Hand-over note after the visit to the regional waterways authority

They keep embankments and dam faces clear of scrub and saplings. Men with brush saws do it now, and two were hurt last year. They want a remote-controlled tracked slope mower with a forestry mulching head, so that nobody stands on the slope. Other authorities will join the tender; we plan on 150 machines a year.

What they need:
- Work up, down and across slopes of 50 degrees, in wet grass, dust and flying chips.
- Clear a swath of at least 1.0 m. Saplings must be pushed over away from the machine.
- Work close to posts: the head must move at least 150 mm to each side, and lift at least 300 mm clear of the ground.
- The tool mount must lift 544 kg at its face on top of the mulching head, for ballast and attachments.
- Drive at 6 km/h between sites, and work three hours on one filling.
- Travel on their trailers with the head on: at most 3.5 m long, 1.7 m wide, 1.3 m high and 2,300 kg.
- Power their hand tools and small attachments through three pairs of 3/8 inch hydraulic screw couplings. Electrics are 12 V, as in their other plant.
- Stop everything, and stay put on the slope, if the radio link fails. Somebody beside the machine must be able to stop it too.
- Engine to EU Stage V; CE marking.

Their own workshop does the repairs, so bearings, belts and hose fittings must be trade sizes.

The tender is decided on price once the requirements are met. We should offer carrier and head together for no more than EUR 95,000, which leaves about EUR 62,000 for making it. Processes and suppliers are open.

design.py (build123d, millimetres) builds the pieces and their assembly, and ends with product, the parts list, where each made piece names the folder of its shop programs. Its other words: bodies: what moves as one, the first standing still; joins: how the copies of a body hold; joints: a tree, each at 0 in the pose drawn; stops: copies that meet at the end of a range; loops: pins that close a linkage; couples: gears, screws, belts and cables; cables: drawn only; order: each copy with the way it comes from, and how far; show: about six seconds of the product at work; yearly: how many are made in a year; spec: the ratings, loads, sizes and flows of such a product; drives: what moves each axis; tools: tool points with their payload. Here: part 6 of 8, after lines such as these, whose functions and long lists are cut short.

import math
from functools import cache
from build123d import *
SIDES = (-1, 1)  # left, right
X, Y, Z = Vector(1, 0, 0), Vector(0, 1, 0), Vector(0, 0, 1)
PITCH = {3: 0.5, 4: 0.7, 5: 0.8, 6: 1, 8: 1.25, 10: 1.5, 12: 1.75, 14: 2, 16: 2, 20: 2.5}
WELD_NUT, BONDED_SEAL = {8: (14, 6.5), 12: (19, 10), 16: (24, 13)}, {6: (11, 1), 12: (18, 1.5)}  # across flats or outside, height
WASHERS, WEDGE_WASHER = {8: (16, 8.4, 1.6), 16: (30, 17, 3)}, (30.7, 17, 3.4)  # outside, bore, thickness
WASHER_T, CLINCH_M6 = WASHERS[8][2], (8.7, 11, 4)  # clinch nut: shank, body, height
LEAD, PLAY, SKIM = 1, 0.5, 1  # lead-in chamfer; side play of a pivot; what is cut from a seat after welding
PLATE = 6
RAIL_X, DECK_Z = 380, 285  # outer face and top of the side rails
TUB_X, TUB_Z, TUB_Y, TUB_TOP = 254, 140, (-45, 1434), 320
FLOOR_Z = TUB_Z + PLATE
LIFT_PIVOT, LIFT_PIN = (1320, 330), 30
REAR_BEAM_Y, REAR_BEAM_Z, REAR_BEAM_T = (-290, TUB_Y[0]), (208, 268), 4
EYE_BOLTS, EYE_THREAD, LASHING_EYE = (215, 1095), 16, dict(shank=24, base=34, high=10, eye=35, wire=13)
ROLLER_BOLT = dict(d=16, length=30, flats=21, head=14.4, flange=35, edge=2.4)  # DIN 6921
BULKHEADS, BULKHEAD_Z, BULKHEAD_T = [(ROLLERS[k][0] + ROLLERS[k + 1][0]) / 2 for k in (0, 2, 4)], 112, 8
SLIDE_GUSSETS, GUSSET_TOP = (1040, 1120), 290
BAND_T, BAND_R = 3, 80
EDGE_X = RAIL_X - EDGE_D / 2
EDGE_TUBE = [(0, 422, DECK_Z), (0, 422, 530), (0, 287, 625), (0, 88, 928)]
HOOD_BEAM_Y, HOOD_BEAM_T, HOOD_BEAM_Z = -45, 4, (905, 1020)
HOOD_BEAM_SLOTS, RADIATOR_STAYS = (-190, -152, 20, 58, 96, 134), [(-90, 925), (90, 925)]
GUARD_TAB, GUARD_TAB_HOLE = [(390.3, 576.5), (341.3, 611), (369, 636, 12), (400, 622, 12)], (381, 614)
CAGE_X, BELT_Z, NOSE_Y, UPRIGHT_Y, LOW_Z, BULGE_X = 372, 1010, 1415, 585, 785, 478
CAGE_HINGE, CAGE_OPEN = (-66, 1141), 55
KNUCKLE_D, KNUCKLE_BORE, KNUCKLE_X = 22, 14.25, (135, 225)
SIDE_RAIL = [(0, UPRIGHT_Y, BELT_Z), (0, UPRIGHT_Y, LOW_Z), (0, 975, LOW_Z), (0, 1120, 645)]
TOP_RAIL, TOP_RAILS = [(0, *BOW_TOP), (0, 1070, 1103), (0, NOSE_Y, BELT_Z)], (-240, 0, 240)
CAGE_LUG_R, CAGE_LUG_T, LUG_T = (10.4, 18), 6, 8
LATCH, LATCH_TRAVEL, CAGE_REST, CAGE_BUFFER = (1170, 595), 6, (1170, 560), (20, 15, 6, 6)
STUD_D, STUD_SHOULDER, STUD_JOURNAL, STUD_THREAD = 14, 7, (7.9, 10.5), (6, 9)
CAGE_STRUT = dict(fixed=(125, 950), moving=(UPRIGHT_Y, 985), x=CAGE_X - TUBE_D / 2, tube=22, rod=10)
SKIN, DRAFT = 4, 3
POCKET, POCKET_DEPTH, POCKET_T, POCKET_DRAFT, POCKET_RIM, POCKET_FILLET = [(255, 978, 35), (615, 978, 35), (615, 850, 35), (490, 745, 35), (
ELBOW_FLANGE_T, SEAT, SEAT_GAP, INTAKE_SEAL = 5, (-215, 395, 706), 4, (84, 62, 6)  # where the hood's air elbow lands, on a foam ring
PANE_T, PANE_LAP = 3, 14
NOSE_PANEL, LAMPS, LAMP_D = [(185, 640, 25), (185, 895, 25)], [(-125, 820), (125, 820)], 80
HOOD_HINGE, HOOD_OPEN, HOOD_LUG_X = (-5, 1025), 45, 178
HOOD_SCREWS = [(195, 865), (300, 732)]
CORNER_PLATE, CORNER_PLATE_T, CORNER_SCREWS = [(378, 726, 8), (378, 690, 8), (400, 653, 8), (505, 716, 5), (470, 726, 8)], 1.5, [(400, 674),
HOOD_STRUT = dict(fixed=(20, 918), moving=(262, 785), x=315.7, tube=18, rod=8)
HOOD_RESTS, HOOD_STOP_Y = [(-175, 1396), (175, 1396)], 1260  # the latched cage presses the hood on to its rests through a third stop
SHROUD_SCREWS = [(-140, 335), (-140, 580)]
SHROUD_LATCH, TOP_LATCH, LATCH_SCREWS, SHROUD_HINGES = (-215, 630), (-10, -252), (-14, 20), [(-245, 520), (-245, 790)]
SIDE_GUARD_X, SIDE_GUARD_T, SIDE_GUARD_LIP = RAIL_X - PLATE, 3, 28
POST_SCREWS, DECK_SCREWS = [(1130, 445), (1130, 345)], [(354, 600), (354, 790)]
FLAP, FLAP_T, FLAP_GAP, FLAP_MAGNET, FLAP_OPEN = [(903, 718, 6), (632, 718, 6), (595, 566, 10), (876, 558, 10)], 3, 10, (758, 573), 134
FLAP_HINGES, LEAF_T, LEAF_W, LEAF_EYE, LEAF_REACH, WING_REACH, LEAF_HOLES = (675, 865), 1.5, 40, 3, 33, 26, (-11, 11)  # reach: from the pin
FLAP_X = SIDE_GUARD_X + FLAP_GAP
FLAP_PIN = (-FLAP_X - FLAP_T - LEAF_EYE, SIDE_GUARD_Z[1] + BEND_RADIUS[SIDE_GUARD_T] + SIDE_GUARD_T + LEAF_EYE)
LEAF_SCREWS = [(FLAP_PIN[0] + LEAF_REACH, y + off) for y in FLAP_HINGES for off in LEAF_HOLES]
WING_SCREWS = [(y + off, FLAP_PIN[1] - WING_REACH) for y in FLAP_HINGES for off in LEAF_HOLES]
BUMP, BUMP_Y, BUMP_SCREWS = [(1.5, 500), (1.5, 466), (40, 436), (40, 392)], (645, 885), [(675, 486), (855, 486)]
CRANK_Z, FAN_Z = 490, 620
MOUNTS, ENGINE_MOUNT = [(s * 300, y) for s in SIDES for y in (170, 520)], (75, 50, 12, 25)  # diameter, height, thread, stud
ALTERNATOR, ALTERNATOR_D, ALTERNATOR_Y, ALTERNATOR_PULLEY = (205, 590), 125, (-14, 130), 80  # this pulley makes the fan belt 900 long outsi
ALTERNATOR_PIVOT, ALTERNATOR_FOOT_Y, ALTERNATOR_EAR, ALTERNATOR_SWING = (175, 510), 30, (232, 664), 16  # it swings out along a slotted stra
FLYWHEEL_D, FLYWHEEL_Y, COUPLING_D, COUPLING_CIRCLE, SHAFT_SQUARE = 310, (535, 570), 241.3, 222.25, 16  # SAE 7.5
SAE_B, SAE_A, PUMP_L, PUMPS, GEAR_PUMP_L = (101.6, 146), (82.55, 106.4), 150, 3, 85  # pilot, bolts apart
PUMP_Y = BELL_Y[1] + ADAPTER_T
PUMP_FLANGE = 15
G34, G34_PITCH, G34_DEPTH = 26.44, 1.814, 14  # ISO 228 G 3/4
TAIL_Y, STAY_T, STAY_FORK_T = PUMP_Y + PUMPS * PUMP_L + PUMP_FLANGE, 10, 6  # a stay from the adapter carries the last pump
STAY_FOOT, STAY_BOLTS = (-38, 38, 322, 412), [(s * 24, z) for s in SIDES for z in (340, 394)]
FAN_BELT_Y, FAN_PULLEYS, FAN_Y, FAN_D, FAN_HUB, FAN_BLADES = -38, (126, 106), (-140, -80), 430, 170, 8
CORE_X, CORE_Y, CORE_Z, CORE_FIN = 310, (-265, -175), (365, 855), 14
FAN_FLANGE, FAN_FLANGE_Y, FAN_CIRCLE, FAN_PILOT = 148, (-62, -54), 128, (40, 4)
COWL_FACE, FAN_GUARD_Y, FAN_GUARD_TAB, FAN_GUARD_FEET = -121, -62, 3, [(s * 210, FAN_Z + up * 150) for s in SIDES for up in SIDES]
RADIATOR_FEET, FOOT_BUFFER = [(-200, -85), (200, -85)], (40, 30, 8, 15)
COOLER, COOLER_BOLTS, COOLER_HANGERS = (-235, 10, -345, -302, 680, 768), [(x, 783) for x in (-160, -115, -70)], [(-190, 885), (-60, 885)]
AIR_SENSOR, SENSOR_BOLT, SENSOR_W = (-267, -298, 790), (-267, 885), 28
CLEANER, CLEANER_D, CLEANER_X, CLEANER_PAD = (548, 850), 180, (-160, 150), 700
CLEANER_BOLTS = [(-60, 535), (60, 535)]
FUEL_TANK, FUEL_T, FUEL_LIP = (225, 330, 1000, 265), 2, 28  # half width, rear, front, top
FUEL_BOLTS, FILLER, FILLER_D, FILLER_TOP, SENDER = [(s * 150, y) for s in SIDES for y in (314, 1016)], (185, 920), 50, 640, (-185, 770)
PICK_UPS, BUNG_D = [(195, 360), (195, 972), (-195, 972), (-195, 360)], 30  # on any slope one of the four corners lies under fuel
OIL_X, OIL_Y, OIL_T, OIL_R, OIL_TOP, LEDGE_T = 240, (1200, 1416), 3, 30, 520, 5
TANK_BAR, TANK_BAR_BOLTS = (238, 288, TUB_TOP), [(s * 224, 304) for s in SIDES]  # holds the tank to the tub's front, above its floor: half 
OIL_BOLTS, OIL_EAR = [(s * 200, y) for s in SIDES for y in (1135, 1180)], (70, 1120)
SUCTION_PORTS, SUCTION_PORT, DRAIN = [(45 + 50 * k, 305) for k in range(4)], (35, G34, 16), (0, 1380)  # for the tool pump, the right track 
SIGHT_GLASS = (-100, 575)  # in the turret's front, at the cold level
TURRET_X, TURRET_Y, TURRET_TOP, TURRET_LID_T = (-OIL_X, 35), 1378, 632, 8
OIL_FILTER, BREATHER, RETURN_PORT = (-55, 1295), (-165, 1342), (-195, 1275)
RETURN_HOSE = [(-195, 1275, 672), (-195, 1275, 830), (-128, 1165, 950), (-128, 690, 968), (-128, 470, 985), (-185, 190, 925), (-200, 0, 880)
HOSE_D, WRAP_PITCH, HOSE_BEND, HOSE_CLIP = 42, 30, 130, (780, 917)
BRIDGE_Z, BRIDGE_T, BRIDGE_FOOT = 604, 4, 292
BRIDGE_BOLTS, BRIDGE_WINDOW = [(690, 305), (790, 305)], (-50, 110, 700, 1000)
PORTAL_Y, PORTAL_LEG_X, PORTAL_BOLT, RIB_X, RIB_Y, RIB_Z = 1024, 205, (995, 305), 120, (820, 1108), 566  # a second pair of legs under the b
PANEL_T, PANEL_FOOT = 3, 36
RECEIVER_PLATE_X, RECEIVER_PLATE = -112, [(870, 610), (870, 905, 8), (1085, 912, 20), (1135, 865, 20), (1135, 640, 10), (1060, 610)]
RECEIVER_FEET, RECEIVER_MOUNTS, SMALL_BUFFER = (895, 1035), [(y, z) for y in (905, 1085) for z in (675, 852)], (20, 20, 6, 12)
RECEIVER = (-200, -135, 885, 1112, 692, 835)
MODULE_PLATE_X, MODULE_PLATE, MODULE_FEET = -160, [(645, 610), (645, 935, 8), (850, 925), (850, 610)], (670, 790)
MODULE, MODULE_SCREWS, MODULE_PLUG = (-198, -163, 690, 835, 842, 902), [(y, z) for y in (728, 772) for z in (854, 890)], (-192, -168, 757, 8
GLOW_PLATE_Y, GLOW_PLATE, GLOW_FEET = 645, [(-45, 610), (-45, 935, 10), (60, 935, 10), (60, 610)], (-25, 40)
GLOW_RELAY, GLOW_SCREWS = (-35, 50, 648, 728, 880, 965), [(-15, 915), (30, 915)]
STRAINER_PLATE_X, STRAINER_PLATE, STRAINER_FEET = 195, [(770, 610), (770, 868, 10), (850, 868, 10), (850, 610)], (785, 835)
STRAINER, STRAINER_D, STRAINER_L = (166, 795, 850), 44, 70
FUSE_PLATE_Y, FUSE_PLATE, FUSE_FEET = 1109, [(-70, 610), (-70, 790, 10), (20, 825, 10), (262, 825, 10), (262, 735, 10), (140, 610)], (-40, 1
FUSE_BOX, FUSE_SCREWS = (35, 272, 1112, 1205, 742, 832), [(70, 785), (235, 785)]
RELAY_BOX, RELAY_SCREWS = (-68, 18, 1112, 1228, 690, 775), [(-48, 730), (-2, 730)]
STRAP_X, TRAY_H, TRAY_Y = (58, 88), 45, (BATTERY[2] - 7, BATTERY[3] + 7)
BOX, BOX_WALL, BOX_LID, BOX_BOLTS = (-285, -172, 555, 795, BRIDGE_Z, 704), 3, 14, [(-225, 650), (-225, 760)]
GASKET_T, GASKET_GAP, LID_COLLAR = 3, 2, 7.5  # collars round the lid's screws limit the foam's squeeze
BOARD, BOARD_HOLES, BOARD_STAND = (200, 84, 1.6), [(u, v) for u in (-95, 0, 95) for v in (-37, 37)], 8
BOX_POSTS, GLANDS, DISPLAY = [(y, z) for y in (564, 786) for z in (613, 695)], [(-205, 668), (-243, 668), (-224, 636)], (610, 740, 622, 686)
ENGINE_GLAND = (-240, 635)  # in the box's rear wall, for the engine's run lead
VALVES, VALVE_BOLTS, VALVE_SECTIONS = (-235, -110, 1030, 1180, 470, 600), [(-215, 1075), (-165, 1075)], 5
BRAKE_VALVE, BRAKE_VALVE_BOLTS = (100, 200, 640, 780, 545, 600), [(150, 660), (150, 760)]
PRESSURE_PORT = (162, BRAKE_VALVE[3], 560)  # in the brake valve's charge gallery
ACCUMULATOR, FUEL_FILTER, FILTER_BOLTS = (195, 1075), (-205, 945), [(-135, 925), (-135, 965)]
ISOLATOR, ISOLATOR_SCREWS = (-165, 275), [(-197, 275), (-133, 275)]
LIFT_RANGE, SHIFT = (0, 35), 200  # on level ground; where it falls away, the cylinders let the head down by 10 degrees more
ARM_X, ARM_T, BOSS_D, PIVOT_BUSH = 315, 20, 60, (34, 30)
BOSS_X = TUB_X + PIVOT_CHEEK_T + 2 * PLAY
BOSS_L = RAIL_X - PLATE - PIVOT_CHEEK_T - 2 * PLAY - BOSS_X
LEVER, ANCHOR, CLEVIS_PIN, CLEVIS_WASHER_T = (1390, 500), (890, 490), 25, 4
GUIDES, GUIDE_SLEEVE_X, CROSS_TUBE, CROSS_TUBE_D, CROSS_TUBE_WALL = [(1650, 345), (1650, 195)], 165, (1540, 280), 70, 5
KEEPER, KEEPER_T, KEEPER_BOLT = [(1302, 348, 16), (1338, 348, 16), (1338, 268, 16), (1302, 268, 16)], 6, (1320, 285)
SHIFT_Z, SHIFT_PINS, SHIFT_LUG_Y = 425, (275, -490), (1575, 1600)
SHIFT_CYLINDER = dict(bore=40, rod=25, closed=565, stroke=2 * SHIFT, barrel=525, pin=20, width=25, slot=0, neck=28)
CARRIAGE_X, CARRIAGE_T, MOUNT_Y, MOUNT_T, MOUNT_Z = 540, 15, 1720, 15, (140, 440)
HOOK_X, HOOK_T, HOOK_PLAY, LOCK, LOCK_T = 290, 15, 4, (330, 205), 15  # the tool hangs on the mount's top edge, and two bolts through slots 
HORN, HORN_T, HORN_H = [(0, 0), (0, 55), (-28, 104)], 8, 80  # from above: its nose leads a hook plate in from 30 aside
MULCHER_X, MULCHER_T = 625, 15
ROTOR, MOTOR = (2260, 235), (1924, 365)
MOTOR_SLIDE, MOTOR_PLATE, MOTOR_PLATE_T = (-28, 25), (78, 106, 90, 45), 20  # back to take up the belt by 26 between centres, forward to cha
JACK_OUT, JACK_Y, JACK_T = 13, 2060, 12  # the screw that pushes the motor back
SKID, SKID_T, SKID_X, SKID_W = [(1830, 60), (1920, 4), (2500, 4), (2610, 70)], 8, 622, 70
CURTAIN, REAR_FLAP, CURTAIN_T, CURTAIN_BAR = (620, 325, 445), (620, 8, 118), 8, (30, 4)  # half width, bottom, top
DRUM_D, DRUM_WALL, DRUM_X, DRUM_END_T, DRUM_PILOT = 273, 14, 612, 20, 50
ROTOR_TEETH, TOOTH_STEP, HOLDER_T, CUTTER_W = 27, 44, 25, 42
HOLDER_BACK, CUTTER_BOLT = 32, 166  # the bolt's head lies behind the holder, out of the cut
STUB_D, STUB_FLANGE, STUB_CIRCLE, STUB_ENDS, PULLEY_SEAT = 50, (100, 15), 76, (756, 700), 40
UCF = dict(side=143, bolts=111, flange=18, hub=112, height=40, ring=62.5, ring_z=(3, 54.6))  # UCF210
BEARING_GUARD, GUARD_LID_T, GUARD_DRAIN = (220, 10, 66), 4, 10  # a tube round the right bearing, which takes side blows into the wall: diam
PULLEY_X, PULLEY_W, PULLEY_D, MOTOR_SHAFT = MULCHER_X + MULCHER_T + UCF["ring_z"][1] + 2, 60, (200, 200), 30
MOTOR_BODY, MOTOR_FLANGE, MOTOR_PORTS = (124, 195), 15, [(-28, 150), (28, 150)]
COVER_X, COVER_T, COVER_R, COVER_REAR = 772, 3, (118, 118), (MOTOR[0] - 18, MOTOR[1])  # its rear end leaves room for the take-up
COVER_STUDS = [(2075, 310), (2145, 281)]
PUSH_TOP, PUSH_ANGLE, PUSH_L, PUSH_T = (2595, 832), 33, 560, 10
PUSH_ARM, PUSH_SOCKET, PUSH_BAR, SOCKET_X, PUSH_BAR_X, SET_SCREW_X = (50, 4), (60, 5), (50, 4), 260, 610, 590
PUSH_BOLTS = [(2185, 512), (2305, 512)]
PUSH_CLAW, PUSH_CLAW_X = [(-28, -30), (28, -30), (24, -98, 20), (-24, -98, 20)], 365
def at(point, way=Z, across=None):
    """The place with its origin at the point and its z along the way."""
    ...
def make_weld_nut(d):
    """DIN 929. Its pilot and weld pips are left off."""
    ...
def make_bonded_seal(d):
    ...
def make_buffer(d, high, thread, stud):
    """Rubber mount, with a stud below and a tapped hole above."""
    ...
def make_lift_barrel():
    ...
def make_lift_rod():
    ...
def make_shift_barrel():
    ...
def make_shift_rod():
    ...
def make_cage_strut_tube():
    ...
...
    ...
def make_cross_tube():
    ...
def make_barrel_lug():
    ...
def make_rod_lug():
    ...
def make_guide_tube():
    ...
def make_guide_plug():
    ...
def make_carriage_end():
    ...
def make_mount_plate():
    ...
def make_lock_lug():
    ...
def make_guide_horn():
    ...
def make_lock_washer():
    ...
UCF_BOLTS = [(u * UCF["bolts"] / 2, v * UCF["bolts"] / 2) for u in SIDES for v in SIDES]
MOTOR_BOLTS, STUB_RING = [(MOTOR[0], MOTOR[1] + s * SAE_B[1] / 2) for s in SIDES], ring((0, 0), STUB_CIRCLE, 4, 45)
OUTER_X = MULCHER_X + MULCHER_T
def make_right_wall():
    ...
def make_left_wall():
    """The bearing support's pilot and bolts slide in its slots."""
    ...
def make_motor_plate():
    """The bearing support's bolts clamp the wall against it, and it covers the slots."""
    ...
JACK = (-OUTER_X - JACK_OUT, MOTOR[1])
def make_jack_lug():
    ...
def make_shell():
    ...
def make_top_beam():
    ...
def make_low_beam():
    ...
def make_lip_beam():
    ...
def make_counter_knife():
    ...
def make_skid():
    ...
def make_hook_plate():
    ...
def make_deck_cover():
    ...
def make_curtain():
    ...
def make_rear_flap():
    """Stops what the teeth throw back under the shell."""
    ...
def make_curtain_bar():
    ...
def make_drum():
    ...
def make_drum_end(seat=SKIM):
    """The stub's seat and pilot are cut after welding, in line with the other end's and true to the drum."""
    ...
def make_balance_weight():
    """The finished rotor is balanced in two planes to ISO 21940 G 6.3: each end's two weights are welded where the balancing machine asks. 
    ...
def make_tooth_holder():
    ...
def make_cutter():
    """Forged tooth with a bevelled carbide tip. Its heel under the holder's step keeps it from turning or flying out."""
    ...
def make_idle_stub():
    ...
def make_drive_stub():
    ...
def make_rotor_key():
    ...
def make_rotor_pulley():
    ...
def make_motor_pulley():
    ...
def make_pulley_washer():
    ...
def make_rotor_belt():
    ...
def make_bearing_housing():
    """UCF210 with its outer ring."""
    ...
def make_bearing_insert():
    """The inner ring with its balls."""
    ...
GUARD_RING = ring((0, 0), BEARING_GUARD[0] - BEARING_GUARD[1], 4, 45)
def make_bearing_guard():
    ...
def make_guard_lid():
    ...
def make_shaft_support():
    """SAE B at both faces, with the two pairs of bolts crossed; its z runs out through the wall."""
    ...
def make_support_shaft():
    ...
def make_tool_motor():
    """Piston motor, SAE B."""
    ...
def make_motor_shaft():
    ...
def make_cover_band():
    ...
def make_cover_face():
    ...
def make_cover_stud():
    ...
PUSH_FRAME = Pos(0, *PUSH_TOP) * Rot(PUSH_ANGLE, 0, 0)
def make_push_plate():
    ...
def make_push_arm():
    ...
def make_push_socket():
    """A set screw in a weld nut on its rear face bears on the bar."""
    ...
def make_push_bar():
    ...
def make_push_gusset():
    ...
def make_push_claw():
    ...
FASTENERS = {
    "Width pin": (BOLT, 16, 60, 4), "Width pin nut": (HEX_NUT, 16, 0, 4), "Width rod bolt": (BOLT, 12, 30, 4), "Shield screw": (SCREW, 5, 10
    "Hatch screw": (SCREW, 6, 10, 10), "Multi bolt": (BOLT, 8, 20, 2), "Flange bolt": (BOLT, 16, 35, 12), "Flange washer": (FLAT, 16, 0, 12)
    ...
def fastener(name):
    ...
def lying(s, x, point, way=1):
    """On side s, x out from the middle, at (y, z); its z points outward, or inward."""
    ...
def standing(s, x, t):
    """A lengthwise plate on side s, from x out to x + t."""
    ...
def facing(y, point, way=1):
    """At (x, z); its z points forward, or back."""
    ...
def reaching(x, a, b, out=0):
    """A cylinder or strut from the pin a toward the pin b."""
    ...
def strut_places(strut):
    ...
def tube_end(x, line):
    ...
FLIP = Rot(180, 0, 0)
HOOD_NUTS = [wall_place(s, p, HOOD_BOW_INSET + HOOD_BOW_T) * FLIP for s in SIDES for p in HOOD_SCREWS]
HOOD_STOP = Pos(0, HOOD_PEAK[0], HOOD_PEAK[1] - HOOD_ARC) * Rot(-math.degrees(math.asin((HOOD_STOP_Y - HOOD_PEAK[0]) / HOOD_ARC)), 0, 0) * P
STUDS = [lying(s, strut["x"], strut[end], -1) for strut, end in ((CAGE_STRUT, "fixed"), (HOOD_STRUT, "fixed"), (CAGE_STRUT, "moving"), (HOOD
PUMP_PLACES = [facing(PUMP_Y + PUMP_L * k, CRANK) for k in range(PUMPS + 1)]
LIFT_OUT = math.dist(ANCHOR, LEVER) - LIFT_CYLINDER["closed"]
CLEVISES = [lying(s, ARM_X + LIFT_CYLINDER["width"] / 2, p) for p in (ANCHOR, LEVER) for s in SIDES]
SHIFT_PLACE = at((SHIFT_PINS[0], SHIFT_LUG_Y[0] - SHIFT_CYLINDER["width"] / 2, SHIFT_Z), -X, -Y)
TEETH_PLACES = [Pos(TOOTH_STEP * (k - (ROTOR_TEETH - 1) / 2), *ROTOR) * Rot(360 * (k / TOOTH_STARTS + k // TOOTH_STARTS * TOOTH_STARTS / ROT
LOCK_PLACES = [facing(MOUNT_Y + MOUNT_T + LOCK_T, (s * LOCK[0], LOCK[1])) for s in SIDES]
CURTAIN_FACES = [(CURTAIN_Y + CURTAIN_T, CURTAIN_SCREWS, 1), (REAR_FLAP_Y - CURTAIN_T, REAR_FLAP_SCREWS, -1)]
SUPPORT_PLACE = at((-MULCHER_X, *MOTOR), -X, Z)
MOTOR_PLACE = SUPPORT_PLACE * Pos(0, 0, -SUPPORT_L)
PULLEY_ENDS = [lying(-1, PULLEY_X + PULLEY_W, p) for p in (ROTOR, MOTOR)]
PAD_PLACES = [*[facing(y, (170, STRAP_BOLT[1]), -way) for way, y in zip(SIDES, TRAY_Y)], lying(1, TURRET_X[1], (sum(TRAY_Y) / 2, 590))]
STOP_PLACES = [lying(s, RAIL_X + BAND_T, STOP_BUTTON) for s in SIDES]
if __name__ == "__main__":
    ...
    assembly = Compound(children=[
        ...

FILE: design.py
        *[lying(s, HOOD_LUG_X - LUG_T, HOOD_HINGE, -1) * fastener("Hood hinge nut") for s in SIDES],  # Hood hinge nut
        *[standing(s, HOOD_STRUT["x"], LUG_T) * make_beam_strut_lug() for s in SIDES],  # Beam strut lug
        *[standing(s, CAGE_STRUT["x"], LUG_T) * make_strut_tab() for s in SIDES],  # Strut tab
        *[standing(s, SIDE_GUARD_X - SIDE_GUARD_T - LUG_T, LUG_T) * make_guard_tab() for s in SIDES],  # Guard tab
        *[place * make_strut_stud() for place in STUDS],  # Strut stud
        *[place * Pos(0, 0, STUD_SHOULDER + STUD_JOURNAL[1]) * fastener("Strut nut") for place in STUDS],  # Strut nut
        *[place * make_cage_strut_tube() for place in strut_places(CAGE_STRUT)],  # Cage strut tube
        *[place * make_cage_strut_rod() for place in strut_places(CAGE_STRUT)],  # Cage strut rod
        *[place * make_hood_strut_tube() for place in strut_places(HOOD_STRUT)],  # Hood strut tube
        *[place * make_hood_strut_rod() for place in strut_places(HOOD_STRUT)],  # Hood strut rod
        Pos() * make_cage_bow(),  # Cage bow-1
        Pos() * make_belt_rail(),  # Belt rail-1
        *[Pos(s * CAGE_X, 0, 0) * make_side_rail() for s in SIDES],  # Side rail
        *[Pos(x, 0, 0) * make_top_rail() for x in TOP_RAILS],  # Top rail
        Pos() * make_upper_bar(),  # Upper bar-1
        Pos() * make_lower_bar(),  # Lower bar-1
        *[lying(s, KNUCKLE_X[0], CAGE_HINGE) * make_knuckle() for s in SIDES],  # Knuckle
        *[lying(s, KNUCKLE_X[0], CAGE_HINGE) * make_hinge_sleeve() for s in SIDES],  # Hinge sleeve
        *[tube_end(s * CAGE_X, SIDE_RAIL) * make_rail_plug() for s in SIDES],  # Rail plug
        *[tube_end(s * EDGE_X, EDGE_TUBE) * make_edge_cap() for s in SIDES],  # Edge cap
        Pos() * make_nose_guard(),  # Nose guard-1
        lying(-1, RAIL_X, LATCH) * make_latch_body(),  # Latch body-1
        lying(-1, RAIL_X, LATCH) * make_latch_pin(),  # Latch pin-1
        lying(-1, RAIL_X - PLATE, CAGE_REST, -1) * make_buffer(*CAGE_BUFFER),  # Cage rest-1

        Pos() * make_hood(),  # Hood-1
        Pos() * make_hood_bow(),  # Hood bow-1
        *[standing(s, HOOD_LUG_X + PLAY, LUG_T) * make_hood_lug() for s in SIDES],  # Hood lug
        *[wall_place(s, p) * fastener("Hood washer") for s in SIDES for p in HOOD_SCREWS],  # Hood washer
        *[wall_place(s, p, -WASHER_T) * fastener("Hood screw") for s in SIDES for p in HOOD_SCREWS],  # Hood screw
        *[place * make_weld_nut(8) for place in HOOD_NUTS],  # Hood nut
        *[hood_wall(s, -CORNER_PLATE_T / 2).location * Rot(0, 90 + 90 * s, 0) * make_corner_plate() for s in SIDES],  # Corner plate
        *[place * Pos(0, 0, CORNER_PLATE_T) * fastener("Corner screw") for place in CORNER_PLACES],  # Corner screw
        *[place * Pos(0, 0, -SKIN) * FLIP * fastener("Corner nut") for place in CORNER_PLACES],  # Corner nut
        hood_wall(-1, SKIN).location * make_intake_pocket(),  # Intake pocket-1
        INTAKE_PLACE * make_precleaner(),  # Precleaner-1
        Pos() * make_air_elbow(),  # Air elbow-1
        Pos(*SEAT[:2], SEAT[2] + SEAT_GAP) * FLIP * make_intake_seal(),  # Intake seal-1
        *[INTAKE_PLACE * Pos(u, v, POCKET_T + ELBOW_FLANGE_T) * fastener("Intake screw") for u, v in INTAKE_SCREWS],  # Intake screw
        *[hood_wall(s, SKIN + PANE_T / 2, True).location * Rot(0, 90 + 90 * s, 0) * make_side_pane() for s in SIDES],  # Side pane
        nose_place((0, 0)) * make_nose_pane(),  # Nose pane-1
        *[nose_place(p, PANE_T) * make_lamp() for p in LAMPS],  # Lamp
        *[nose_place(p, -SKIN) * FLIP * fastener("Lamp nut") for p in LAMPS],  # Lamp nut
        *[place * make_hood_rest() for place in [*[Pos(*p, LEDGE_Z) for p in HOOD_RESTS], HOOD_STOP]],  # Hood rest
        Pos() * make_shroud(),  # Shroud-1
        *[shroud_place(s, p) * fastener("Shroud washer") for s in SIDES for p in SHROUD_SCREWS],  # Shroud washer
        *[shroud_place(s, p, out=SKIN + WASHER_T) * fastener("Shroud screw") for s in SIDES for p in SHROUD_SCREWS],  # Shroud screw
        *[place * make_screen_latch() for place in LATCH_PLACES],  # Screen latch
        *[shroud_place(1, p) * make_screen_hinge() for p in SHROUD_HINGES],  # Screen hinge
        *[place * Pos(0, 0, leaf) * fastener("Fitting screw") for place, leaf in zip(SHROUD_FITTINGS, [2] * 4 + [4] * 4)],  # Fitting screw
        *[place * Pos(0, 0, -SKIN) * FLIP * fastener("Fitting nut") for place in SHROUD_FITTINGS],  # Fitting nut
        Pos() * make_left_guard(),  # Left guard-1
        Pos() * make_right_guard(),  # Right guard-1
        *[lying(s, RAIL_X, p) * fastener("Post screw") for s in SIDES for p in POST_SCREWS],  # Post screw
        *[lying(s, SIDE_GUARD_X - SIDE_GUARD_T, p, -1) * fastener("Guard nut") for s in SIDES for p in POST_SCREWS + BUMP_SCREWS],  # Guard nut
        *[Pos(s * x, y, DECK_Z + SIDE_GUARD_T) * fastener("Deck bolt") for s in SIDES for x, y in DECK_SCREWS],  # Deck bolt
        *[Pos(s * x, y, DECK_Z - PLATE) * FLIP * make_weld_nut(8) for s in SIDES for x, y in DECK_SCREWS],  # Deck nut
        *[lying(s, SIDE_GUARD_X, GUARD_TAB_HOLE) * fastener("Tab screw") for s in SIDES],  # Tab screw
        standing(-1, FLAP_X, FLAP_T) * make_flap(),  # Flap-1
        *[Pos(FLAP_PIN[0], y, FLAP_PIN[1]) * make_hinge_leaf() for y in FLAP_HINGES],  # Hinge leaf
        *[Pos(FLAP_PIN[0], y, FLAP_PIN[1]) * make_hinge_wing() for y in FLAP_HINGES],  # Hinge wing

        *[Pos(*p, FLAP_PIN[1] - LEAF_EYE + LEAF_T) * fastener("Leaf screw") for p in LEAF_SCREWS],  # Leaf screw
        *[Pos(*p, FLAP_PIN[1] - LEAF_EYE - SIDE_GUARD_T) * FLIP * fastener("Leaf nut") for p in LEAF_SCREWS],  # Leaf nut
        *[lying(-1, FLAP_X + FLAP_T + LEAF_T, p) * fastener("Wing screw") for p in WING_SCREWS],  # Wing screw
        *[place * fastener("Flap nut") for place in [*[lying(-1, FLAP_X, p, -1) for p in WING_SCREWS], lying(-1, FLAP_X + FLAP_T, FLAP_MAGNET)]],  # Flap nut
        lying(-1, FLAP_X, FLAP_MAGNET, -1) * make_flap_magnet(),  # Flap magnet-1
        *[Pos(s * SIDE_GUARD_X, BUMP_MIDDLE, 0) * Rot(0, 0, 90 - 90 * s) * make_bump_cover() for s in SIDES],  # Bump cover
        *[lying(s, SIDE_GUARD_X + SIDE_GUARD_T, p) * fastener("Bump screw") for s in SIDES for p in BUMP_SCREWS],  # Bump screw

        *[Pos(*p, DECK_Z) * make_engine_mount() for p in MOUNTS],  # Engine mount
        *[Pos(*p, FOOT_Z + 15) * fastener("Mount bolt") for p in MOUNTS],  # Mount bolt
        *[Pos(*p, DECK_Z - PLATE) * FLIP * fastener("Mount nut") for p in MOUNTS],  # Mount nut
        Pos() * make_engine(),  # Engine-1
        Pos() * make_crankshaft(),  # Crankshaft-1
        Pos() * make_fan_spindle(),  # Fan spindle-1
        Pos() * make_alternator(),  # Alternator-1
        facing(0, ALTERNATOR) * make_alternator_rotor(),  # Alternator rotor-1
        facing(ALTERNATOR_Y[0], ALTERNATOR_PIVOT, -1) * fastener("Alternator bolt"),  # Alternator bolt-1
        facing(ENGINE_REAR, ALTERNATOR_EAR, -1) * fastener("Belt strap bolt"),  # Belt strap bolt-1
        facing(FAN_BELT_Y, (0, 0), -1) * make_fan_belt(),  # Fan belt-1
        facing(FAN_Y[1], (0, FAN_Z), -1) * make_fan(),  # Fan-1
        *[facing(FAN_FLANGE_Y[1], p) * fastener("Fan bolt") for p in FAN_RING],  # Fan bolt
        Pos() * make_fan_guard(),  # Fan guard-1
        *[facing(COWL_FACE + FAN_GUARD_TAB, p) * fastener("Fan guard bolt") for p in FAN_GUARD_FEET],  # Fan guard bolt
        facing(FLYWHEEL_Y[1], CRANK) * make_coupling(),  # Coupling-1
        *[facing(FLYWHEEL_Y[1] + 10, p) * fastener("Coupling bolt") for p in COUPLING_RING],  # Coupling bolt
        Pos() * make_pump_adapter(),  # Pump adapter-1
        *[facing(PUMP_Y, p) * fastener("Adapter bolt") for p in BELL_RING],  # Adapter bolt
        *[place * make_piston_pump() for place in PUMP_PLACES[:-1]],  # Piston pump
        *[place * make_pump_shaft() for place in PUMP_PLACES[:-1]],  # Pump shaft
        PUMP_PLACES[-1] * make_gear_pump(),  # Gear pump-1
        PUMP_PLACES[-1] * make_gear_pump_shaft(),  # Gear pump shaft-1
        *[place * Pos(s * SAE_B[1] / 2, 0, PUMP_FLANGE) * fastener("Pump bolt") for place in PUMP_PLACES[:-1] for s in SIDES],  # Pump bolt
        Pos() * make_stay_foot(),  # Stay foot-1
        Pos(-STAY_T / 2, 0, 0) * make_stay_keel(),  # Stay keel-1
        Pos() * make_stay_fork(),  # Stay fork-1
        *[facing(PUMP_Y + STAY_T, p) * fastener("Stay bolt") for p in STAY_BOLTS],  # Stay bolt
        *[facing(TAIL_Y + STAY_FORK_T, p) * fastener("Tail bolt") for p in PUMP_BOLTS],  # Tail bolt
        *[at(port, Y) * make_oil_sensor() for port in (tee_end(PUMPS - 1, Y), PRESSURE_PORT)],  # Oil sensor
        *[Pos(*p, REAR_BEAM_Z[1]) * make_buffer(*FOOT_BUFFER) for p in RADIATOR_FEET],  # Radiator mount
        *[Pos(*p, REAR_BEAM_Z[1] - REAR_BEAM_T) * FLIP * fastener("Radiator nut") for p in RADIATOR_FEET],  # Radiator nut
        Pos() * make_radiator(),  # Radiator-1
        Pos() * make_header_tank(),  # Header tank-1
        Pos() * make_sensor_bracket(),  # Sensor bracket-1
        facing(CORE_Y[0] - PANEL_T, SENSOR_BOLT, -1) * fastener("Sensor bolt"),  # Sensor bolt-1
        Pos(*AIR_SENSOR) * make_air_sensor(),  # Air sensor-1
        Pos(*AIR_SENSOR) * Pos(0, 0, -PANEL_T) * FLIP * fastener("Sensor nut"),  # Sensor nut-1
        *[Pos(*p, RADIATOR_FOOT_Z + 6) * fastener("Radiator foot bolt") for p in RADIATOR_FEET],  # Radiator foot bolt
        *[facing(HOOD_BEAM_Y + HOOD_BEAM_T, p) * fastener("Radiator stay bolt") for p in RADIATOR_STAYS],  # Radiator stay bolt
        Pos() * make_cooler_bracket(),  # Cooler bracket-1
        *[facing(CORE_Y[0] - PLATE, p, -1) * fastener("Hanger bolt") for p in COOLER_HANGERS],  # Hanger bolt
        Pos() * make_fuel_cooler(),  # Fuel cooler-1
        *[facing(COOLER[3] - PANEL_T, p, -1) * fastener("Cooler bolt") for p in COOLER_BOLTS],  # Cooler bolt
        Pos() * make_air_cleaner(),  # Air cleaner-1
        *[Pos(*p, CLEANER_PAD + 6) * fastener("Cleaner bolt") for p in CLEANER_BOLTS],  # Cleaner bolt
        Pos() * make_fuel_pan(),  # Fuel pan-1
        Pos() * make_fuel_lid(),  # Fuel lid-1
        Pos(*FILLER, 0) * make_filler_neck(),  # Filler neck-1
        Pos(*FILLER, BRIDGE_Z) * make_neck_bush(),  # Neck bush-1
        Pos(*FILLER, FILLER_TOP) * make_fuel_cap(),  # Fuel cap-1
        Pos(*SENDER, FUEL_TANK[3]) * make_fuel_sender(),  # Fuel sender-1
        *[Pos(*p, FUEL_TANK[3]) * Rot(0, 0, 90 * k) * make_pick_up() for k, p in enumerate(PICK_UPS)],  # Fuel pickup
        *[Pos(*p, FLOOR_Z + FUEL_T) * fastener("Fuel tank bolt") for p in FUEL_BOLTS],  # Fuel tank bolt
        Pos() * make_oil_floor(),  # Oil floor-1
        Pos() * make_oil_shell(),  # Oil shell-1
        Pos() * make_oil_back(),  # Oil back-1
        Pos() * make_oil_ledge(),  # Oil ledge-1
        Pos() * make_turret_wall(),  # Turret wall-1
        Pos() * make_turret_lid(),  # Turret lid-1
        *[Pos(*p, OIL_FLOOR) * fastener("Oil tank bolt") for p in OIL_BOLTS],  # Oil tank bolt
        *[facing(OIL_Y[0], p, -1) * make_suction_port() for p in SUCTION_PORTS],  # Suction port
        *[Pos(x, OIL_Y[0] + OIL_T, z) * make_suction_pipe() for x, z in SUCTION_PORTS],  # Suction pipe
        *[facing(OIL_Y[0] - SUCTION_PORT[2], p, -1) * make_suction_strainer() for p in SUCTION_PORTS],  # Suction strainer
        Pos() * make_oil_baffle(),  # Oil baffle-1
        Pos(*RETURN_PORT, 0) * make_drop_pipe(),  # Drop pipe-1
        facing(TURRET_Y, SIGHT_GLASS) * make_sight_glass(),  # Sight glass-1
        Pos() * make_tank_bar(),  # Tank bar-1
        *[facing(TUB_Y[1], p) * fastener("Tank bar bolt") for p in TANK_BAR_BOLTS],  # Tank bar bolt
        Pos(*DRAIN, FLOOR_Z) * FLIP * make_bonded_seal(12),  # Drain seal-1
        Pos(*DRAIN, FLOOR_Z - BONDED_SEAL[12][1]) * FLIP * make_drain_plug(),  # Drain plug-1
        Pos(*OIL_FILTER, LID_Z) * make_oil_filter(),  # Oil filter-1
        Pos(*OIL_FILTER, LID_Z) * make_filter_cap(),  # Filter cap-1
        *[Pos(*p, LID_Z + 10) * fastener("Oil filter bolt") for p in FILTER_STUDS],  # Oil filter bolt
        Pos(*BREATHER, LID_Z) * make_breather(),  # Breather-1
        Pos() * make_return_hose(),  # Return hose-1
        at(Vector(RETURN_HOSE[-1]) + Y * 2, Y, -X) * make_hose_clamp(),  # Hose clamp-1
        Pos() * make_hose_clip(),  # Hose clip-1
        lying(1, MODULE_PLATE_X + 1.5, HOSE_CLIP) * fastener("Clip screw"),  # Clip screw-1
        lying(-1, PANEL_T - MODULE_PLATE_X, HOSE_CLIP) * fastener("Clip nut"),  # Clip nut-1

        Pos() * make_bridge(),  # Bridge-1
        *[lying(s, TUB_X + BRIDGE_T, p) * fastener("Bridge bolt") for s in SIDES for p in BRIDGE_BOLTS],  # Bridge bolt
        *[lying(s, TUB_X - PLATE, p, -1) * fastener("Bridge nut") for s in SIDES for p in BRIDGE_BOLTS],  # Bridge nut
        Pos() * make_portal(),  # Portal-1
        *[standing(s, RIB_X, BRIDGE_T) * make_bridge_rib() for s in SIDES],  # Bridge rib
        *[lying(s, TUB_X + BRIDGE_T, PORTAL_BOLT) * fastener("Portal bolt") for s in SIDES],  # Portal bolt
        *[lying(s, TUB_X - PLATE, PORTAL_BOLT, -1) * make_weld_nut(8) for s in SIDES],  # Portal nut
        *[Pos(*p, BRIDGE_Z - BRIDGE_T) * FLIP * fastener("Panel nut") for p in PANEL_NUTS],  # Panel nut
        Pos() * make_receiver_plate(),  # Receiver plate-1
        Pos() * make_module_plate(),  # Module plate-1
        Pos() * make_fuse_plate(),  # Fuse plate-1
        Pos() * make_glow_plate(),  # Glow plate-1
        Pos() * make_glow_relay(),  # Glow relay-1
        *[facing(GLOW_PLATE_Y, p, -1) * fastener("Glow relay bolt") for p in GLOW_SCREWS],  # Glow relay bolt
        Pos() * make_strainer_plate(),  # Strainer plate-1
        lying(1, STRAINER_PLATE_X - PANEL_T, STRAINER[1:]) * make_fuel_strainer(),  # Fuel strainer-1
        lying(1, STRAINER_PLATE_X, STRAINER[1:]) * fastener("Strainer nut"),  # Strainer nut-1
        *[Pos(*p, BRIDGE_Z + PANEL_T) * fastener("Panel bolt") for p in PANEL_BOLTS],  # Panel bolt
        *[lying(-1, PANEL_T - RECEIVER_PLATE_X, p) * make_buffer(*SMALL_BUFFER) for p in RECEIVER_MOUNTS],  # Receiver mount
        *[lying(1, RECEIVER_PLATE_X, p) * fastener("Receiver nut") for p in RECEIVER_MOUNTS],  # Receiver nut
        Pos() * make_receiver(),  # Receiver-1
        *[lying(-1, 4 - RECEIVER[1], p) * fastener("Receiver bolt") for p in RECEIVER_MOUNTS],  # Receiver bolt
        Pos() * make_fan_module(),  # Fan module-1
        *[lying(-1, -MODULE[0], p) * fastener("Module screw") for p in MODULE_SCREWS],  # Module screw
        *[lying(1, MODULE_PLATE_X, p) * fastener("Module nut") for p in MODULE_SCREWS],  # Module nut
        Pos() * make_fuse_box(),  # Fuse box-1
        Pos() * make_relay_box(),  # Relay box-1
        *[facing(FUSE_PLATE_Y, p, -1) * fastener("Fuse box bolt") for p in FUSE_SCREWS + RELAY_SCREWS],  # Fuse box bolt
        Pos() * make_battery_tray(),  # Battery tray-1
        *[place * make_battery_pad() for place in PAD_PLACES],  # Battery pad
        Pos() * make_battery(),  # Battery-1
        Pos() * make_battery_strap(),  # Battery strap-1
        *[facing(y, STRAP_BOLT, -way) * fastener("Strap nut") for way, y in zip(SIDES, TRAY_Y)],  # Strap nut
        *[facing(y + way * 2 * PANEL_T, STRAP_BOLT, way) * fastener("Strap screw") for way, y in zip(SIDES, TRAY_Y)],  # Strap screw
        facing(TUB_Y[1], ISOLATOR) * make_isolator(),  # Isolator-1
        *[facing(TUB_Y[1] + 8, p) * fastener("Isolator screw") for p in ISOLATOR_SCREWS],  # Isolator screw
        Pos() * make_control_box(),  # Control box-1
        *[Pos(*p, BRIDGE_Z + BOX_WALL) * make_bonded_seal(6) for p in BOX_BOLTS],  # Box seal
        *[Pos(*p, BRIDGE_Z + BOX_WALL + BONDED_SEAL[6][1]) * fastener("Box screw") for p in BOX_BOLTS],  # Box screw
        *[Pos(*p, BRIDGE_Z - BRIDGE_T) * FLIP * fastener("Box nut") for p in BOX_BOLTS],  # Box nut
        BOARD_PLACE * make_control_board(),  # Control board-1
        *[BOARD_PLACE * Pos(*p, BOARD[2]) * fastener("Board screw") for p in BOARD_HOLES],  # Board screw
        *[place * make_gland() for place in [*[facing(BOX[3], p) for p in GLANDS], facing(BOX[2], ENGINE_GLAND, -1)]],  # Gland
        Pos() * make_control_lid(),  # Control lid-1
        Pos(BOX_SEAM - GASKET_T, 0, 0) * make_lid_gasket(),  # Lid gasket-1
        Pos() * make_display(),  # Display-1
        *[lying(-1, -BOX[0], p) * fastener("Lid screw") for p in BOX_POSTS],  # Lid screw
        *[place * make_stop_button() for place in STOP_PLACES],  # Stop button
        *[place * Pos(0, 0, -BAND_T) * make_stop_ring() for place in STOP_PLACES],  # Stop ring
        Pos() * make_valve_bank(),  # Valve bank-1
        *[Pos(*p, BRIDGE_Z) * fastener("Valve bolt") for p in VALVE_BOLTS],  # Valve bolt
        Pos() * make_brake_valve(),  # Brake valve-1
        *[Pos(*p, BRIDGE_Z) * fastener("Valve bolt") for p in BRAKE_VALVE_BOLTS],  # Valve bolt
        Pos(*ACCUMULATOR, BRIDGE_Z - BRIDGE_T) * make_accumulator(),  # Accumulator-1
        Pos(*ACCUMULATOR, BRIDGE_Z) * fastener("Accumulator nut"),  # Accumulator nut-1
        Pos() * make_fuel_filter(),  # Fuel filter-1
        *[Pos(*p, BRIDGE_Z + 6) * fastener("Fuel filter bolt") for p in FILTER_BOLTS],  # Fuel filter bolt

        *[standing(s, ARM_X - ARM_T / 2, ARM_T) * make_lift_arm() for s in SIDES],  # Lift arm
        *[lying(s, BOSS_X, LIFT_PIVOT) * make_pivot_boss() for s in SIDES],  # Pivot boss
        *[lying(s, BOSS_X + x, LIFT_PIVOT) * make_pivot_bush() for s in SIDES for x in (0, BOSS_L - PIVOT_BUSH[1])],  # Pivot bush
        *[lying(s, RAIL_X, LIFT_PIVOT) * make_lift_pin() for s in SIDES],  # Lift pin
        *[standing(s, RAIL_X, KEEPER_T) * make_pin_keeper() for s in SIDES],  # Pin keeper
        *[lying(s, RAIL_X + KEEPER_T, LIFT_PIVOT) * fastener("Pivot bolt") for s in SIDES],  # Pivot bolt
        *[lying(s, RAIL_X + KEEPER_T, KEEPER_BOLT) * fastener("Keeper bolt") for s in SIDES],  # Keeper bolt
        lying(1, 0, CROSS_TUBE) * make_cross_tube(),  # Cross tube-1
        Pos() * make_barrel_lug(),  # Barrel lug-1
        *[reaching(s * ARM_X, ANCHOR, LEVER) * make_lift_barrel() for s in SIDES],  # Lift barrel
        *[reaching(s * ARM_X, ANCHOR, LEVER, LIFT_OUT) * make_lift_rod() for s in SIDES],  # Lift rod
        *[place * make_clevis_pin() for place in CLEVISES],  # Clevis pin
        *[place * Pos(0, 0, -CLEVIS_L) * FLIP * make_clevis_washer() for place in CLEVISES],  # Clevis washer
        *[place * Pos(0, 0, -CLEVIS_L - CLEVIS_WASHER_T) * FLIP * fastener("Clevis bolt") for place in CLEVISES],  # Clevis bolt
        SHIFT_PLACE * make_shift_barrel(),  # Shift barrel-1
        SHIFT_PLACE * Pos(0, 0, SHIFT) * make_shift_rod(),  # Shift rod-1
        *[facing(SHIFT_LUG_Y[0] - SHIFT_CYLINDER["width"], (x, SHIFT_Z), -1) * fastener("Shift pin") for x in SHIFT_PINS],  # Shift pin
        *[lying(1, -CARRIAGE_X, p) * make_guide_tube() for p in GUIDES],  # Guide tube
        *[lying(s, CARRIAGE_X, p) * make_guide_plug() for s in SIDES for p in GUIDES],  # Guide plug
        *[standing(s, CARRIAGE_X, CARRIAGE_T) * make_carriage_end() for s in SIDES],  # Carriage end
        *[lying(s, CARRIAGE_X + CARRIAGE_T, p) * fastener("Guide bolt") for s in SIDES for p in GUIDES],  # Guide bolt
        Pos() * make_mount_plate(),  # Mount plate-1
        Pos() * make_rod_lug(),  # Rod lug-1
        *[Pos(s * (HOOK_X - HOOK_T / 2 - HOOK_PLAY - HORN_T / 2), MOUNT_Y + MOUNT_T, LOCK[1]) * Rot(0, 90 - 90 * s, 0) * make_guide_horn() for s in SIDES],  # Guide horn
        *[Pos(0, MOUNT_Y + MOUNT_T, LOCK[1]) * Rot(0, 90 - 90 * s, 0) * make_lock_lug() for s in SIDES],  # Lock lug
        *[place * make_lock_washer() for place in LOCK_PLACES],  # Lock washer
        *[place * Pos(0, 0, WEDGE_WASHER[2]) * fastener("Lock bolt") for place in LOCK_PLACES],  # Lock bolt

        standing(-1, MULCHER_X, MULCHER_T) * make_left_wall(),  # Left wall-1
        standing(1, MULCHER_X, MULCHER_T) * make_right_wall(),  # Right wall-1
        Pos() * make_shell(),  # Shell-1
        Pos() * make_top_beam(),  # Top beam-1
        Pos() * make_low_beam(),  # Low beam-1
        Pos() * make_lip_beam(),  # Lip beam-1
        Pos() * make_counter_knife(),  # Counter knife-1
        *[standing(s, SKID_X, SKID_W) * make_skid() for s in SIDES],  # Skid
        *[standing(s, HOOK_X - HOOK_T / 2, HOOK_T) * make_hook_plate() for s in SIDES],  # Hook plate
        Pos() * make_deck_cover(),  # Deck cover-1
        Pos() * make_curtain(),  # Curtain-1
        Pos() * make_rear_flap(),  # Rear flap-1
        *[facing(y, (0, screws[0][1]), way) * make_curtain_bar() for y, screws, way in CURTAIN_FACES],  # Curtain bar
        *[facing(y + way * CURTAIN_BAR[1], p, way) * fastener("Curtain bolt") for y, screws, way in CURTAIN_FACES for p in screws],  # Curtain bolt
        lying(1, 0, ROTOR) * make_drum(),  # Drum-1
        *[lying(s, DRUM_X + SKIM - DRUM_END_T, ROTOR) * make_drum_end() for s in SIDES],  # Drum end
        *[lying(s, DRUM_X + SKIM, ROTOR) * Rot(0, 0, turn) * make_balance_weight() for s in SIDES for turn in (0, 180)],  # Balance weight
        *[place * make_tooth_holder() for place in TEETH_PLACES],  # Tooth holder
        *[place * make_cutter() for place in TEETH_PLACES],  # Cutter
        *[place * facing(-HOLDER_BACK, (0, CUTTER_BOLT), -1) * fastener("Cutter bolt") for place in TEETH_PLACES],  # Cutter bolt
        lying(-1, DRUM_X, ROTOR) * make_drive_stub(),  # Drive stub-1
        lying(1, DRUM_X, ROTOR) * make_idle_stub(),  # Idle stub-1
        *[lying(s, DRUM_X + STUB_FLANGE[1], p) * fastener("Rotor stub bolt") for s in SIDES for p in about(ROTOR, STUB_RING)],  # Rotor stub bolt
        *[lying(s, OUTER_X, ROTOR) * make_bearing_housing() for s in SIDES],  # Bearing housing
        *[lying(s, OUTER_X, ROTOR) * make_bearing_insert() for s in SIDES],  # Bearing insert
        *[lying(s, OUTER_X + UCF["flange"], p) * fastener("Bearing bolt") for s in SIDES for p in about(ROTOR, UCF_BOLTS)],  # Bearing bolt
        lying(1, OUTER_X, ROTOR) * make_bearing_guard(),  # Bearing guard-1
        lying(1, OUTER_X + BEARING_GUARD[2], ROTOR) * make_guard_lid(),  # Guard lid-1
        *[lying(1, OUTER_X + BEARING_GUARD[2] + GUARD_LID_T, p) * fastener("Hatch screw") for p in about(ROTOR, GUARD_RING)],  # Hatch screw
        lying(-1, DRUM_X, ROTOR) * make_rotor_key(),  # Rotor key-1
        lying(-1, PULLEY_X, ROTOR) * make_rotor_pulley(),  # Rotor pulley-1
        MOTOR_PLACE * make_tool_motor(),  # Tool motor-1
        MOTOR_PLACE * make_motor_shaft(),  # Motor shaft-1
        SUPPORT_PLACE * make_shaft_support(),  # Shaft support-1
        SUPPORT_PLACE * make_support_shaft(),  # Support shaft-1
        *[MOTOR_PLACE * Pos(0, s * SAE_B[1] / 2, -MOTOR_FLANGE) * FLIP * fastener("Motor flange bolt") for s in SIDES],  # Motor flange bolt
        *[lying(-1, MULCHER_X - MOTOR_FLANGE, p, -1) * fastener("Motor bolt") for p in MOTOR_BOLTS],  # Motor bolt

        standing(-1, OUTER_X, MOTOR_PLATE_T) * make_motor_plate(),  # Motor plate-1
        Pos() * make_jack_lug(),  # Jack lug-1
        facing(MOTOR[0] + MOTOR_PLATE[1] + FASTENERS["Jack screw"][2], JACK) * fastener("Jack screw"),  # Jack screw-1
        facing(JACK_Y + JACK_T, JACK) * fastener("Jack nut"),  # Jack nut-1
        SUPPORT_PLACE * Pos(0, 0, PULLEY_X - MULCHER_X) * make_motor_pulley(),  # Motor pulley-1
        *[place * make_pulley_washer() for place in PULLEY_ENDS],  # Pulley washer
        *[place * Pos(0, 0, PLATE) * fastener("Pulley bolt") for place in PULLEY_ENDS],  # Pulley bolt
        lying(1, -PULLEY_X - PULLEY_W, (0, 0)) * make_rotor_belt(),  # Rotor belt-1
        *[lying(-1, OUTER_X, p) * make_cover_stud() for p in COVER_STUDS],  # Cover stud
        lying(1, -COVER_X, (0, 0)) * make_cover_band(),  # Cover band-1
        lying(1, -COVER_X - COVER_T, (0, 0)) * make_cover_face(),  # Cover face-1
        *[lying(-1, COVER_X + COVER_T, p) * fastener("Cover bolt") for p in COVER_STUDS],  # Cover bolt
        *[standing(s, OUTER_X, PUSH_T) * make_push_plate() for s in SIDES],  # Push plate
        *[lying(s, OUTER_X + PUSH_T, p) * fastener("Push bolt") for s in SIDES for p in PUSH_BOLTS],  # Push bolt
        *[PUSH_FRAME * facing(PUSH_SOCKET[0] / 2, (s * (OUTER_X + PUSH_T + PUSH_ARM[0] / 2), 0), -1) * make_push_arm() for s in SIDES],  # Push arm
        *[PUSH_FRAME * at((s * SOCKET_X, 0, 0), X * s, Y) * make_push_socket() for s in SIDES],  # Push socket
        PUSH_FRAME * lying(1, -PUSH_BAR_X, (0, 0)) * make_push_bar(),  # Push bar-1
        *[PUSH_FRAME * Rot(0, turn, 0) * make_push_gusset() for turn in (180, 0)],  # Push gusset
        *[PUSH_FRAME * Pos(s * PUSH_CLAW_X, 0, 0) * make_push_claw() for s in SIDES],  # Push claw
        *[PUSH_FRAME * at((s * SET_SCREW_X, -PUSH_SOCKET[0] / 2, 0), -Y) * make_weld_nut(EYE_THREAD) for s in SIDES],  # Eye nut
        *[PUSH_FRAME * at((s * SET_SCREW_X, -PUSH_BAR[0] / 2 - FASTENERS["Push bolt"][2], 0), -Y) * fastener("Push bolt") for s in SIDES],  # Push bolt
    ])

# ---------------------------------------------------------------- parts list
ORANGE, GREY, BLACK, ZINC, BRIGHT = "#f26a1b paint", "#3d444d paint", "#1d1f22 paint", "zinc steel", "steel"
S355, S235, SHEET, C45 = "structural steel S355", "mild steel S235", "steel DC01", "steel C45"
MADE = {  # (material, finish): piece and copies
    (S235, GREY): {"Tub": 1, "Tub front": 1, "Tub rear": 1, "Rear beam": 1, "Tension housing": 2, "Sprocket guard": 2, "Left guard": 1,
                   "Right guard": 1, "Bump cover": 2, "Belly hatch": 1, "Bridge": 1, "Portal": 1, "Bridge rib": 2, "Shell": 1, "Skid": 2, "Deck cover": 1, "Cover band": 1, "Cover face": 1, "Guard lid": 1},
    (S355, GREY): {"Bumper": 1, "Bumper cap": 2, "Width lug": 4, "Anchor lug": 2, "Deck web": 4, "Sleeve": 8, "Coupler plate": 1, "Multi plate": 1, "Drive plate": 2, "Slide plate": 2, "Tension anchor": 2, "Roller bracket": 4,
                   "Slider": 2, "Yoke head": 2, "Yoke arm": 4, "Lift arm": 2, "Pivot boss": 2, "Cross tube": 1, "Barrel lug": 1, "Carriage end": 2, "Mount plate": 1, "Rod lug": 1, "Lock lug": 2, "Guide horn": 2,
                   "Left wall": 1, "Right wall": 1, "Top beam": 1, "Low beam": 1, "Hook plate": 2, "Cover stud": 2, "Jack lug": 1, "Push bar": 1,
                   "Left rail": 1, "Right rail": 1, "Pivot sole": 2, "Pivot web": 2, "Pivot cheek": 4, "Track beam": 2, "Bulkhead": 2 * len(BULKHEADS), "Slide gusset": 2 * len(SLIDE_GUSSETS), "Lip beam": 1, "Bearing guard": 1},
    ("wear steel 450 HB", GREY): {"Counter knife": 1},
    (S235, ORANGE): {"Hoop tube": 1, "Hoop band": 1, "Edge tube": 2, "Edge cap": 2, "Hood beam": 1, "Cage bow": 1, "Belt rail": 1, "Side rail": 2, "Top rail": 3, "Upper bar": 1, "Lower bar": 1,
                     "Nose guard": 1, "Hood bow": 1, "Cheek strip": 2},
    (S355, ORANGE): {"Hoop foot": 2, "Cage lug": 4, "Beam lug": 2, "Beam strut lug": 2, "Strut tab": 2, "Guard tab": 2, "Strut stud": 8, "Knuckle": 2, "Hood lug": 2, "Push plate": 2,
                     "Push arm": 2, "Push socket": 2, "Push gusset": 2, "Push claw": 2},
    (S235, "#9a9da0 paint"): {"Hitch apron": 1, "Hitch top": 1},
    (S235, BLACK): {"Oil floor": 1, "Oil shell": 1, "Oil back": 1, "Oil ledge": 1, "Turret wall": 1, "Turret lid": 1, "Battery tray": 1, "Battery strap": 1, "Cooler bracket": 1,
                    "Fuel pan": 1, "Fuel lid": 1, "Filler neck": 1, "Fuse plate": 1, "Suction pipe": len(SUCTION_PORTS), "Tank bar": 1, "Glow plate": 1, "Strainer plate": 1,
                    "Oil baffle": 1, "Drop pipe": 1},
    (S355, BLACK): {"Drum": 1, "Drum end": 2, "Tooth holder": ROTOR_TEETH, "Idler hub": 4, "Standoff": 6, "Tie bar": 6, "Balance weight": 4,
                    "Pump adapter": 1, "Stay foot": 1, "Stay keel": 1, "Stay fork": 1},
    (S355, ZINC): {"Axle washer": 2, "Hub cap": 2, "Bearing spacer": 4, "Yoke spacer": 4, "Pin keeper": 2, "Clevis washer": 4, "Pulley washer": 2, "Curtain bar": 2, "Hinge sleeve": 2, "Motor plate": 1,
                   "Roller spacer": 24},
    (S355, "chrome"): {"Guide tube": 2},
    (S355, BRIGHT): {"Slide tube": 4, "Slide flange": 4, "Guide plug": 4, "Stub axle": 2},
    (C45, BLACK): {"Roller": 12, "Top roller": 2, "Sprocket": 2},
    (C45, "blackened steel"): {"Roller axle": 12, "Top roller axle": 2, "Front axle": 2, "Rotor pulley": 1, "Motor pulley": 1},
    ("alloy steel 42CrMo4", "blackened steel"): {"Lift pin": 2, "Clevis pin": 4, "Drive stub": 1, "Idle stub": 1},
    ("cast steel", BLACK): {"Idler disc": 8},
    (S235, BRIGHT): {"Top roller spacer": 4},
    ("foam", "black rubber"): {"Lid gasket": 1},
    ("galvanised steel DX51D", ZINC): {"Receiver plate": 1, "Module plate": 1},
    ("stainless steel 304", "stainless steel"): {"Coupler shield": 1, "Corner plate": 2, "Sensor bracket": 1},
    ("ASA", "#5fbe2e plastic"): {"Hood": 1, "Intake pocket": 1},
    ("ABS", "#17181a plastic"): {"Shroud": 1, "Side pane": 2, "Nose pane": 1},
    ("PA12", "#17181a plastic"): {"Control box": 1, "Control lid": 1, "Air elbow": 1},
    ("PC", "clear"): {"Flap": 1},
    ("rubber NR", "black rubber"): {"Curtain": 1, "Rear flap": 1, "Gap strip": 1},
    ("FR4", "green"): {"Control board": 1},
}


def thread(mouth, way, d, depth, male=False, pitch=None):
    return {"male": male, "d": d, "pitch": pitch or PITCH[d], "from": list(Vector(mouth)), "to": list(Vector(mouth) + Vector(way) * depth)}


def stud(d, length, start=0, pitch=None):
    """A male thread from z = start, toward -z."""
    return [thread(Z * start, -Z, d, length, True, pitch)]


def tapped(holes):
    return [thread(*hole) for hole in holes]


def buffer_threads(d, high, size, length):
    return stud(size, length) + tapped([(Z * high, -Z, size, high * 0.55)])


ENGINE, DRIVE = "turbo diesel engine, 3 cylinders, 1.86 l, 42 kW, Stage V", "two-speed hydraulic travel motor with planetary gear 25:1 and spring brake, 1900 Nm"
PISTON_PUMP, GEAR_PUMP, TOOL_MOTOR = "closed-loop piston pump SAE B, 32 cc, 320 bar, 12 V control, with its own 7 cc charge pump and 10 micron charge filter", "gear pump 6 cc, 200 bar, on an SAE B adapter", "axial piston motor SAE B, 30 cc, 320 bar"
RADIATOR, SUPPORT = "radiator for coolant and oil, with header tank and fan cowl", "overhung-load adapter SAE B, two taper roller bearings, 8 kN on its shaft"
PLASTIC, RUBBER, CAST = "#17181a plastic", "black rubber", "#55595e paint"
BOUGHT = {  # piece: copies, what is bought, finish, material, grams, threads
    "Slide bush": (16, "wrapped bronze bush 80 x 85 x 60", "bronze", "phosphor bronze", 340, []),
    "Wiper": (12, "steel-cased wiper 80 x 90 x 7, ISO 6195 B", RUBBER, "rubber NBR", 25, []),
    "Roller seal": (24, "cassette seal 40 x 72 x 10", RUBBER, "rubber NBR", 60, []),
    "Roller bolt": (24, "hex flange bolt M16 x 30, class 8.8, zinc plated, DIN 6921", ZINC, "steel, class 8.8", 98, stud(ROLLER_BOLT["d"], ROLLER_BOLT["length"])),
    "Idler seal": (6, "cassette seal 60 x 95 x 10", RUBBER, "rubber NBR", 90, []),
    **{name: (copies, f"weld nut DIN 929 M{d}", BRIGHT, S235, grams, [thread(Z * 0, Z, d, WELD_NUT[d][1])])
       for name, copies, d, grams in (("Foot nut", 2, 12, 14), ("Eye nut", 6, EYE_THREAD, 28), ("Deck nut", 4, 8, 5), ("Portal nut", 2, 8, 5), ("Hood nut", 4, 8, 5))},
    "Grease nipple": (8, "grease nipple M6, DIN 71412 A", ZINC, S235, 3, stud(6, 5.5)),
    "Recoil spring": (2, "compression spring 18 x 72 x 373, 54SiCr6, hot coiled and preset, ends ground", BLACK, "spring steel", 5400, []),
    "Hinge leaf": (2, "flap hinge 40", "stainless steel", "stainless steel 304", 25, []),
    "Hinge wing": (2, "flap hinge 40", "stainless steel", "stainless steel 304", 18, []),
    "Flap magnet": (1, "pot magnet 16 with stud M6, 20 N", ZINC, S235, 17, stud(6, 12)),
    "Intake seal": (1, "self-adhesive foam ring 84 x 62 x 6", RUBBER, "foam", 2, []),
    "Suction port": (len(SUCTION_PORTS), "weld-on half coupling G 3/4", BRIGHT, S235, 50, [thread(Z * SUCTION_PORT[2], -Z, G34, SUCTION_PORT[2], pitch=G34_PITCH)]),
    "Suction strainer": (len(SUCTION_PORTS), "screw-in suction strainer G 3/4 with hose tail, 125 micron", "brass", "brass", 120, stud(G34, G34_DEPTH, pitch=G34_PITCH)),
    "Sight glass": (1, "oil sight glass G 3/4 with its weld-in steel socket", BRIGHT, S235, 110, []),
    "Drain plug": (1, "screw plug DIN908 M12x1.5", ZINC, S235, 13, stud(12, 12, pitch=1.5)),
    "Drain seal": (1, "bonded seal M12", ZINC, S235, 2, []),
    "Box seal": (2, "bonded seal M6", ZINC, S235, 0.4, []),
    "Coupler": (3, "screw coupling 3/8 inch with bulkhead thread M20 x 1.5", ZINC, S235, 450, stud(20, 12, pitch=1.5)),
    "Valved coupler": (3, "screw coupling 3/8 inch on a ball valve with bulkhead thread M20 x 1.5", ZINC, S235, 850, stud(20, 12, pitch=1.5)),
    "Multi coupling": (1, "multi-coupling, two lines 3/4 inch and one 3/8 inch, 350 bar", ZINC, S235, 5600, tapped(MULTI_TAPS)),
    "Width barrel": (4, "hydraulic cylinder 32/20 x 200, both ports at the eye, 200 bar", BLACK, S355, 2500, []),
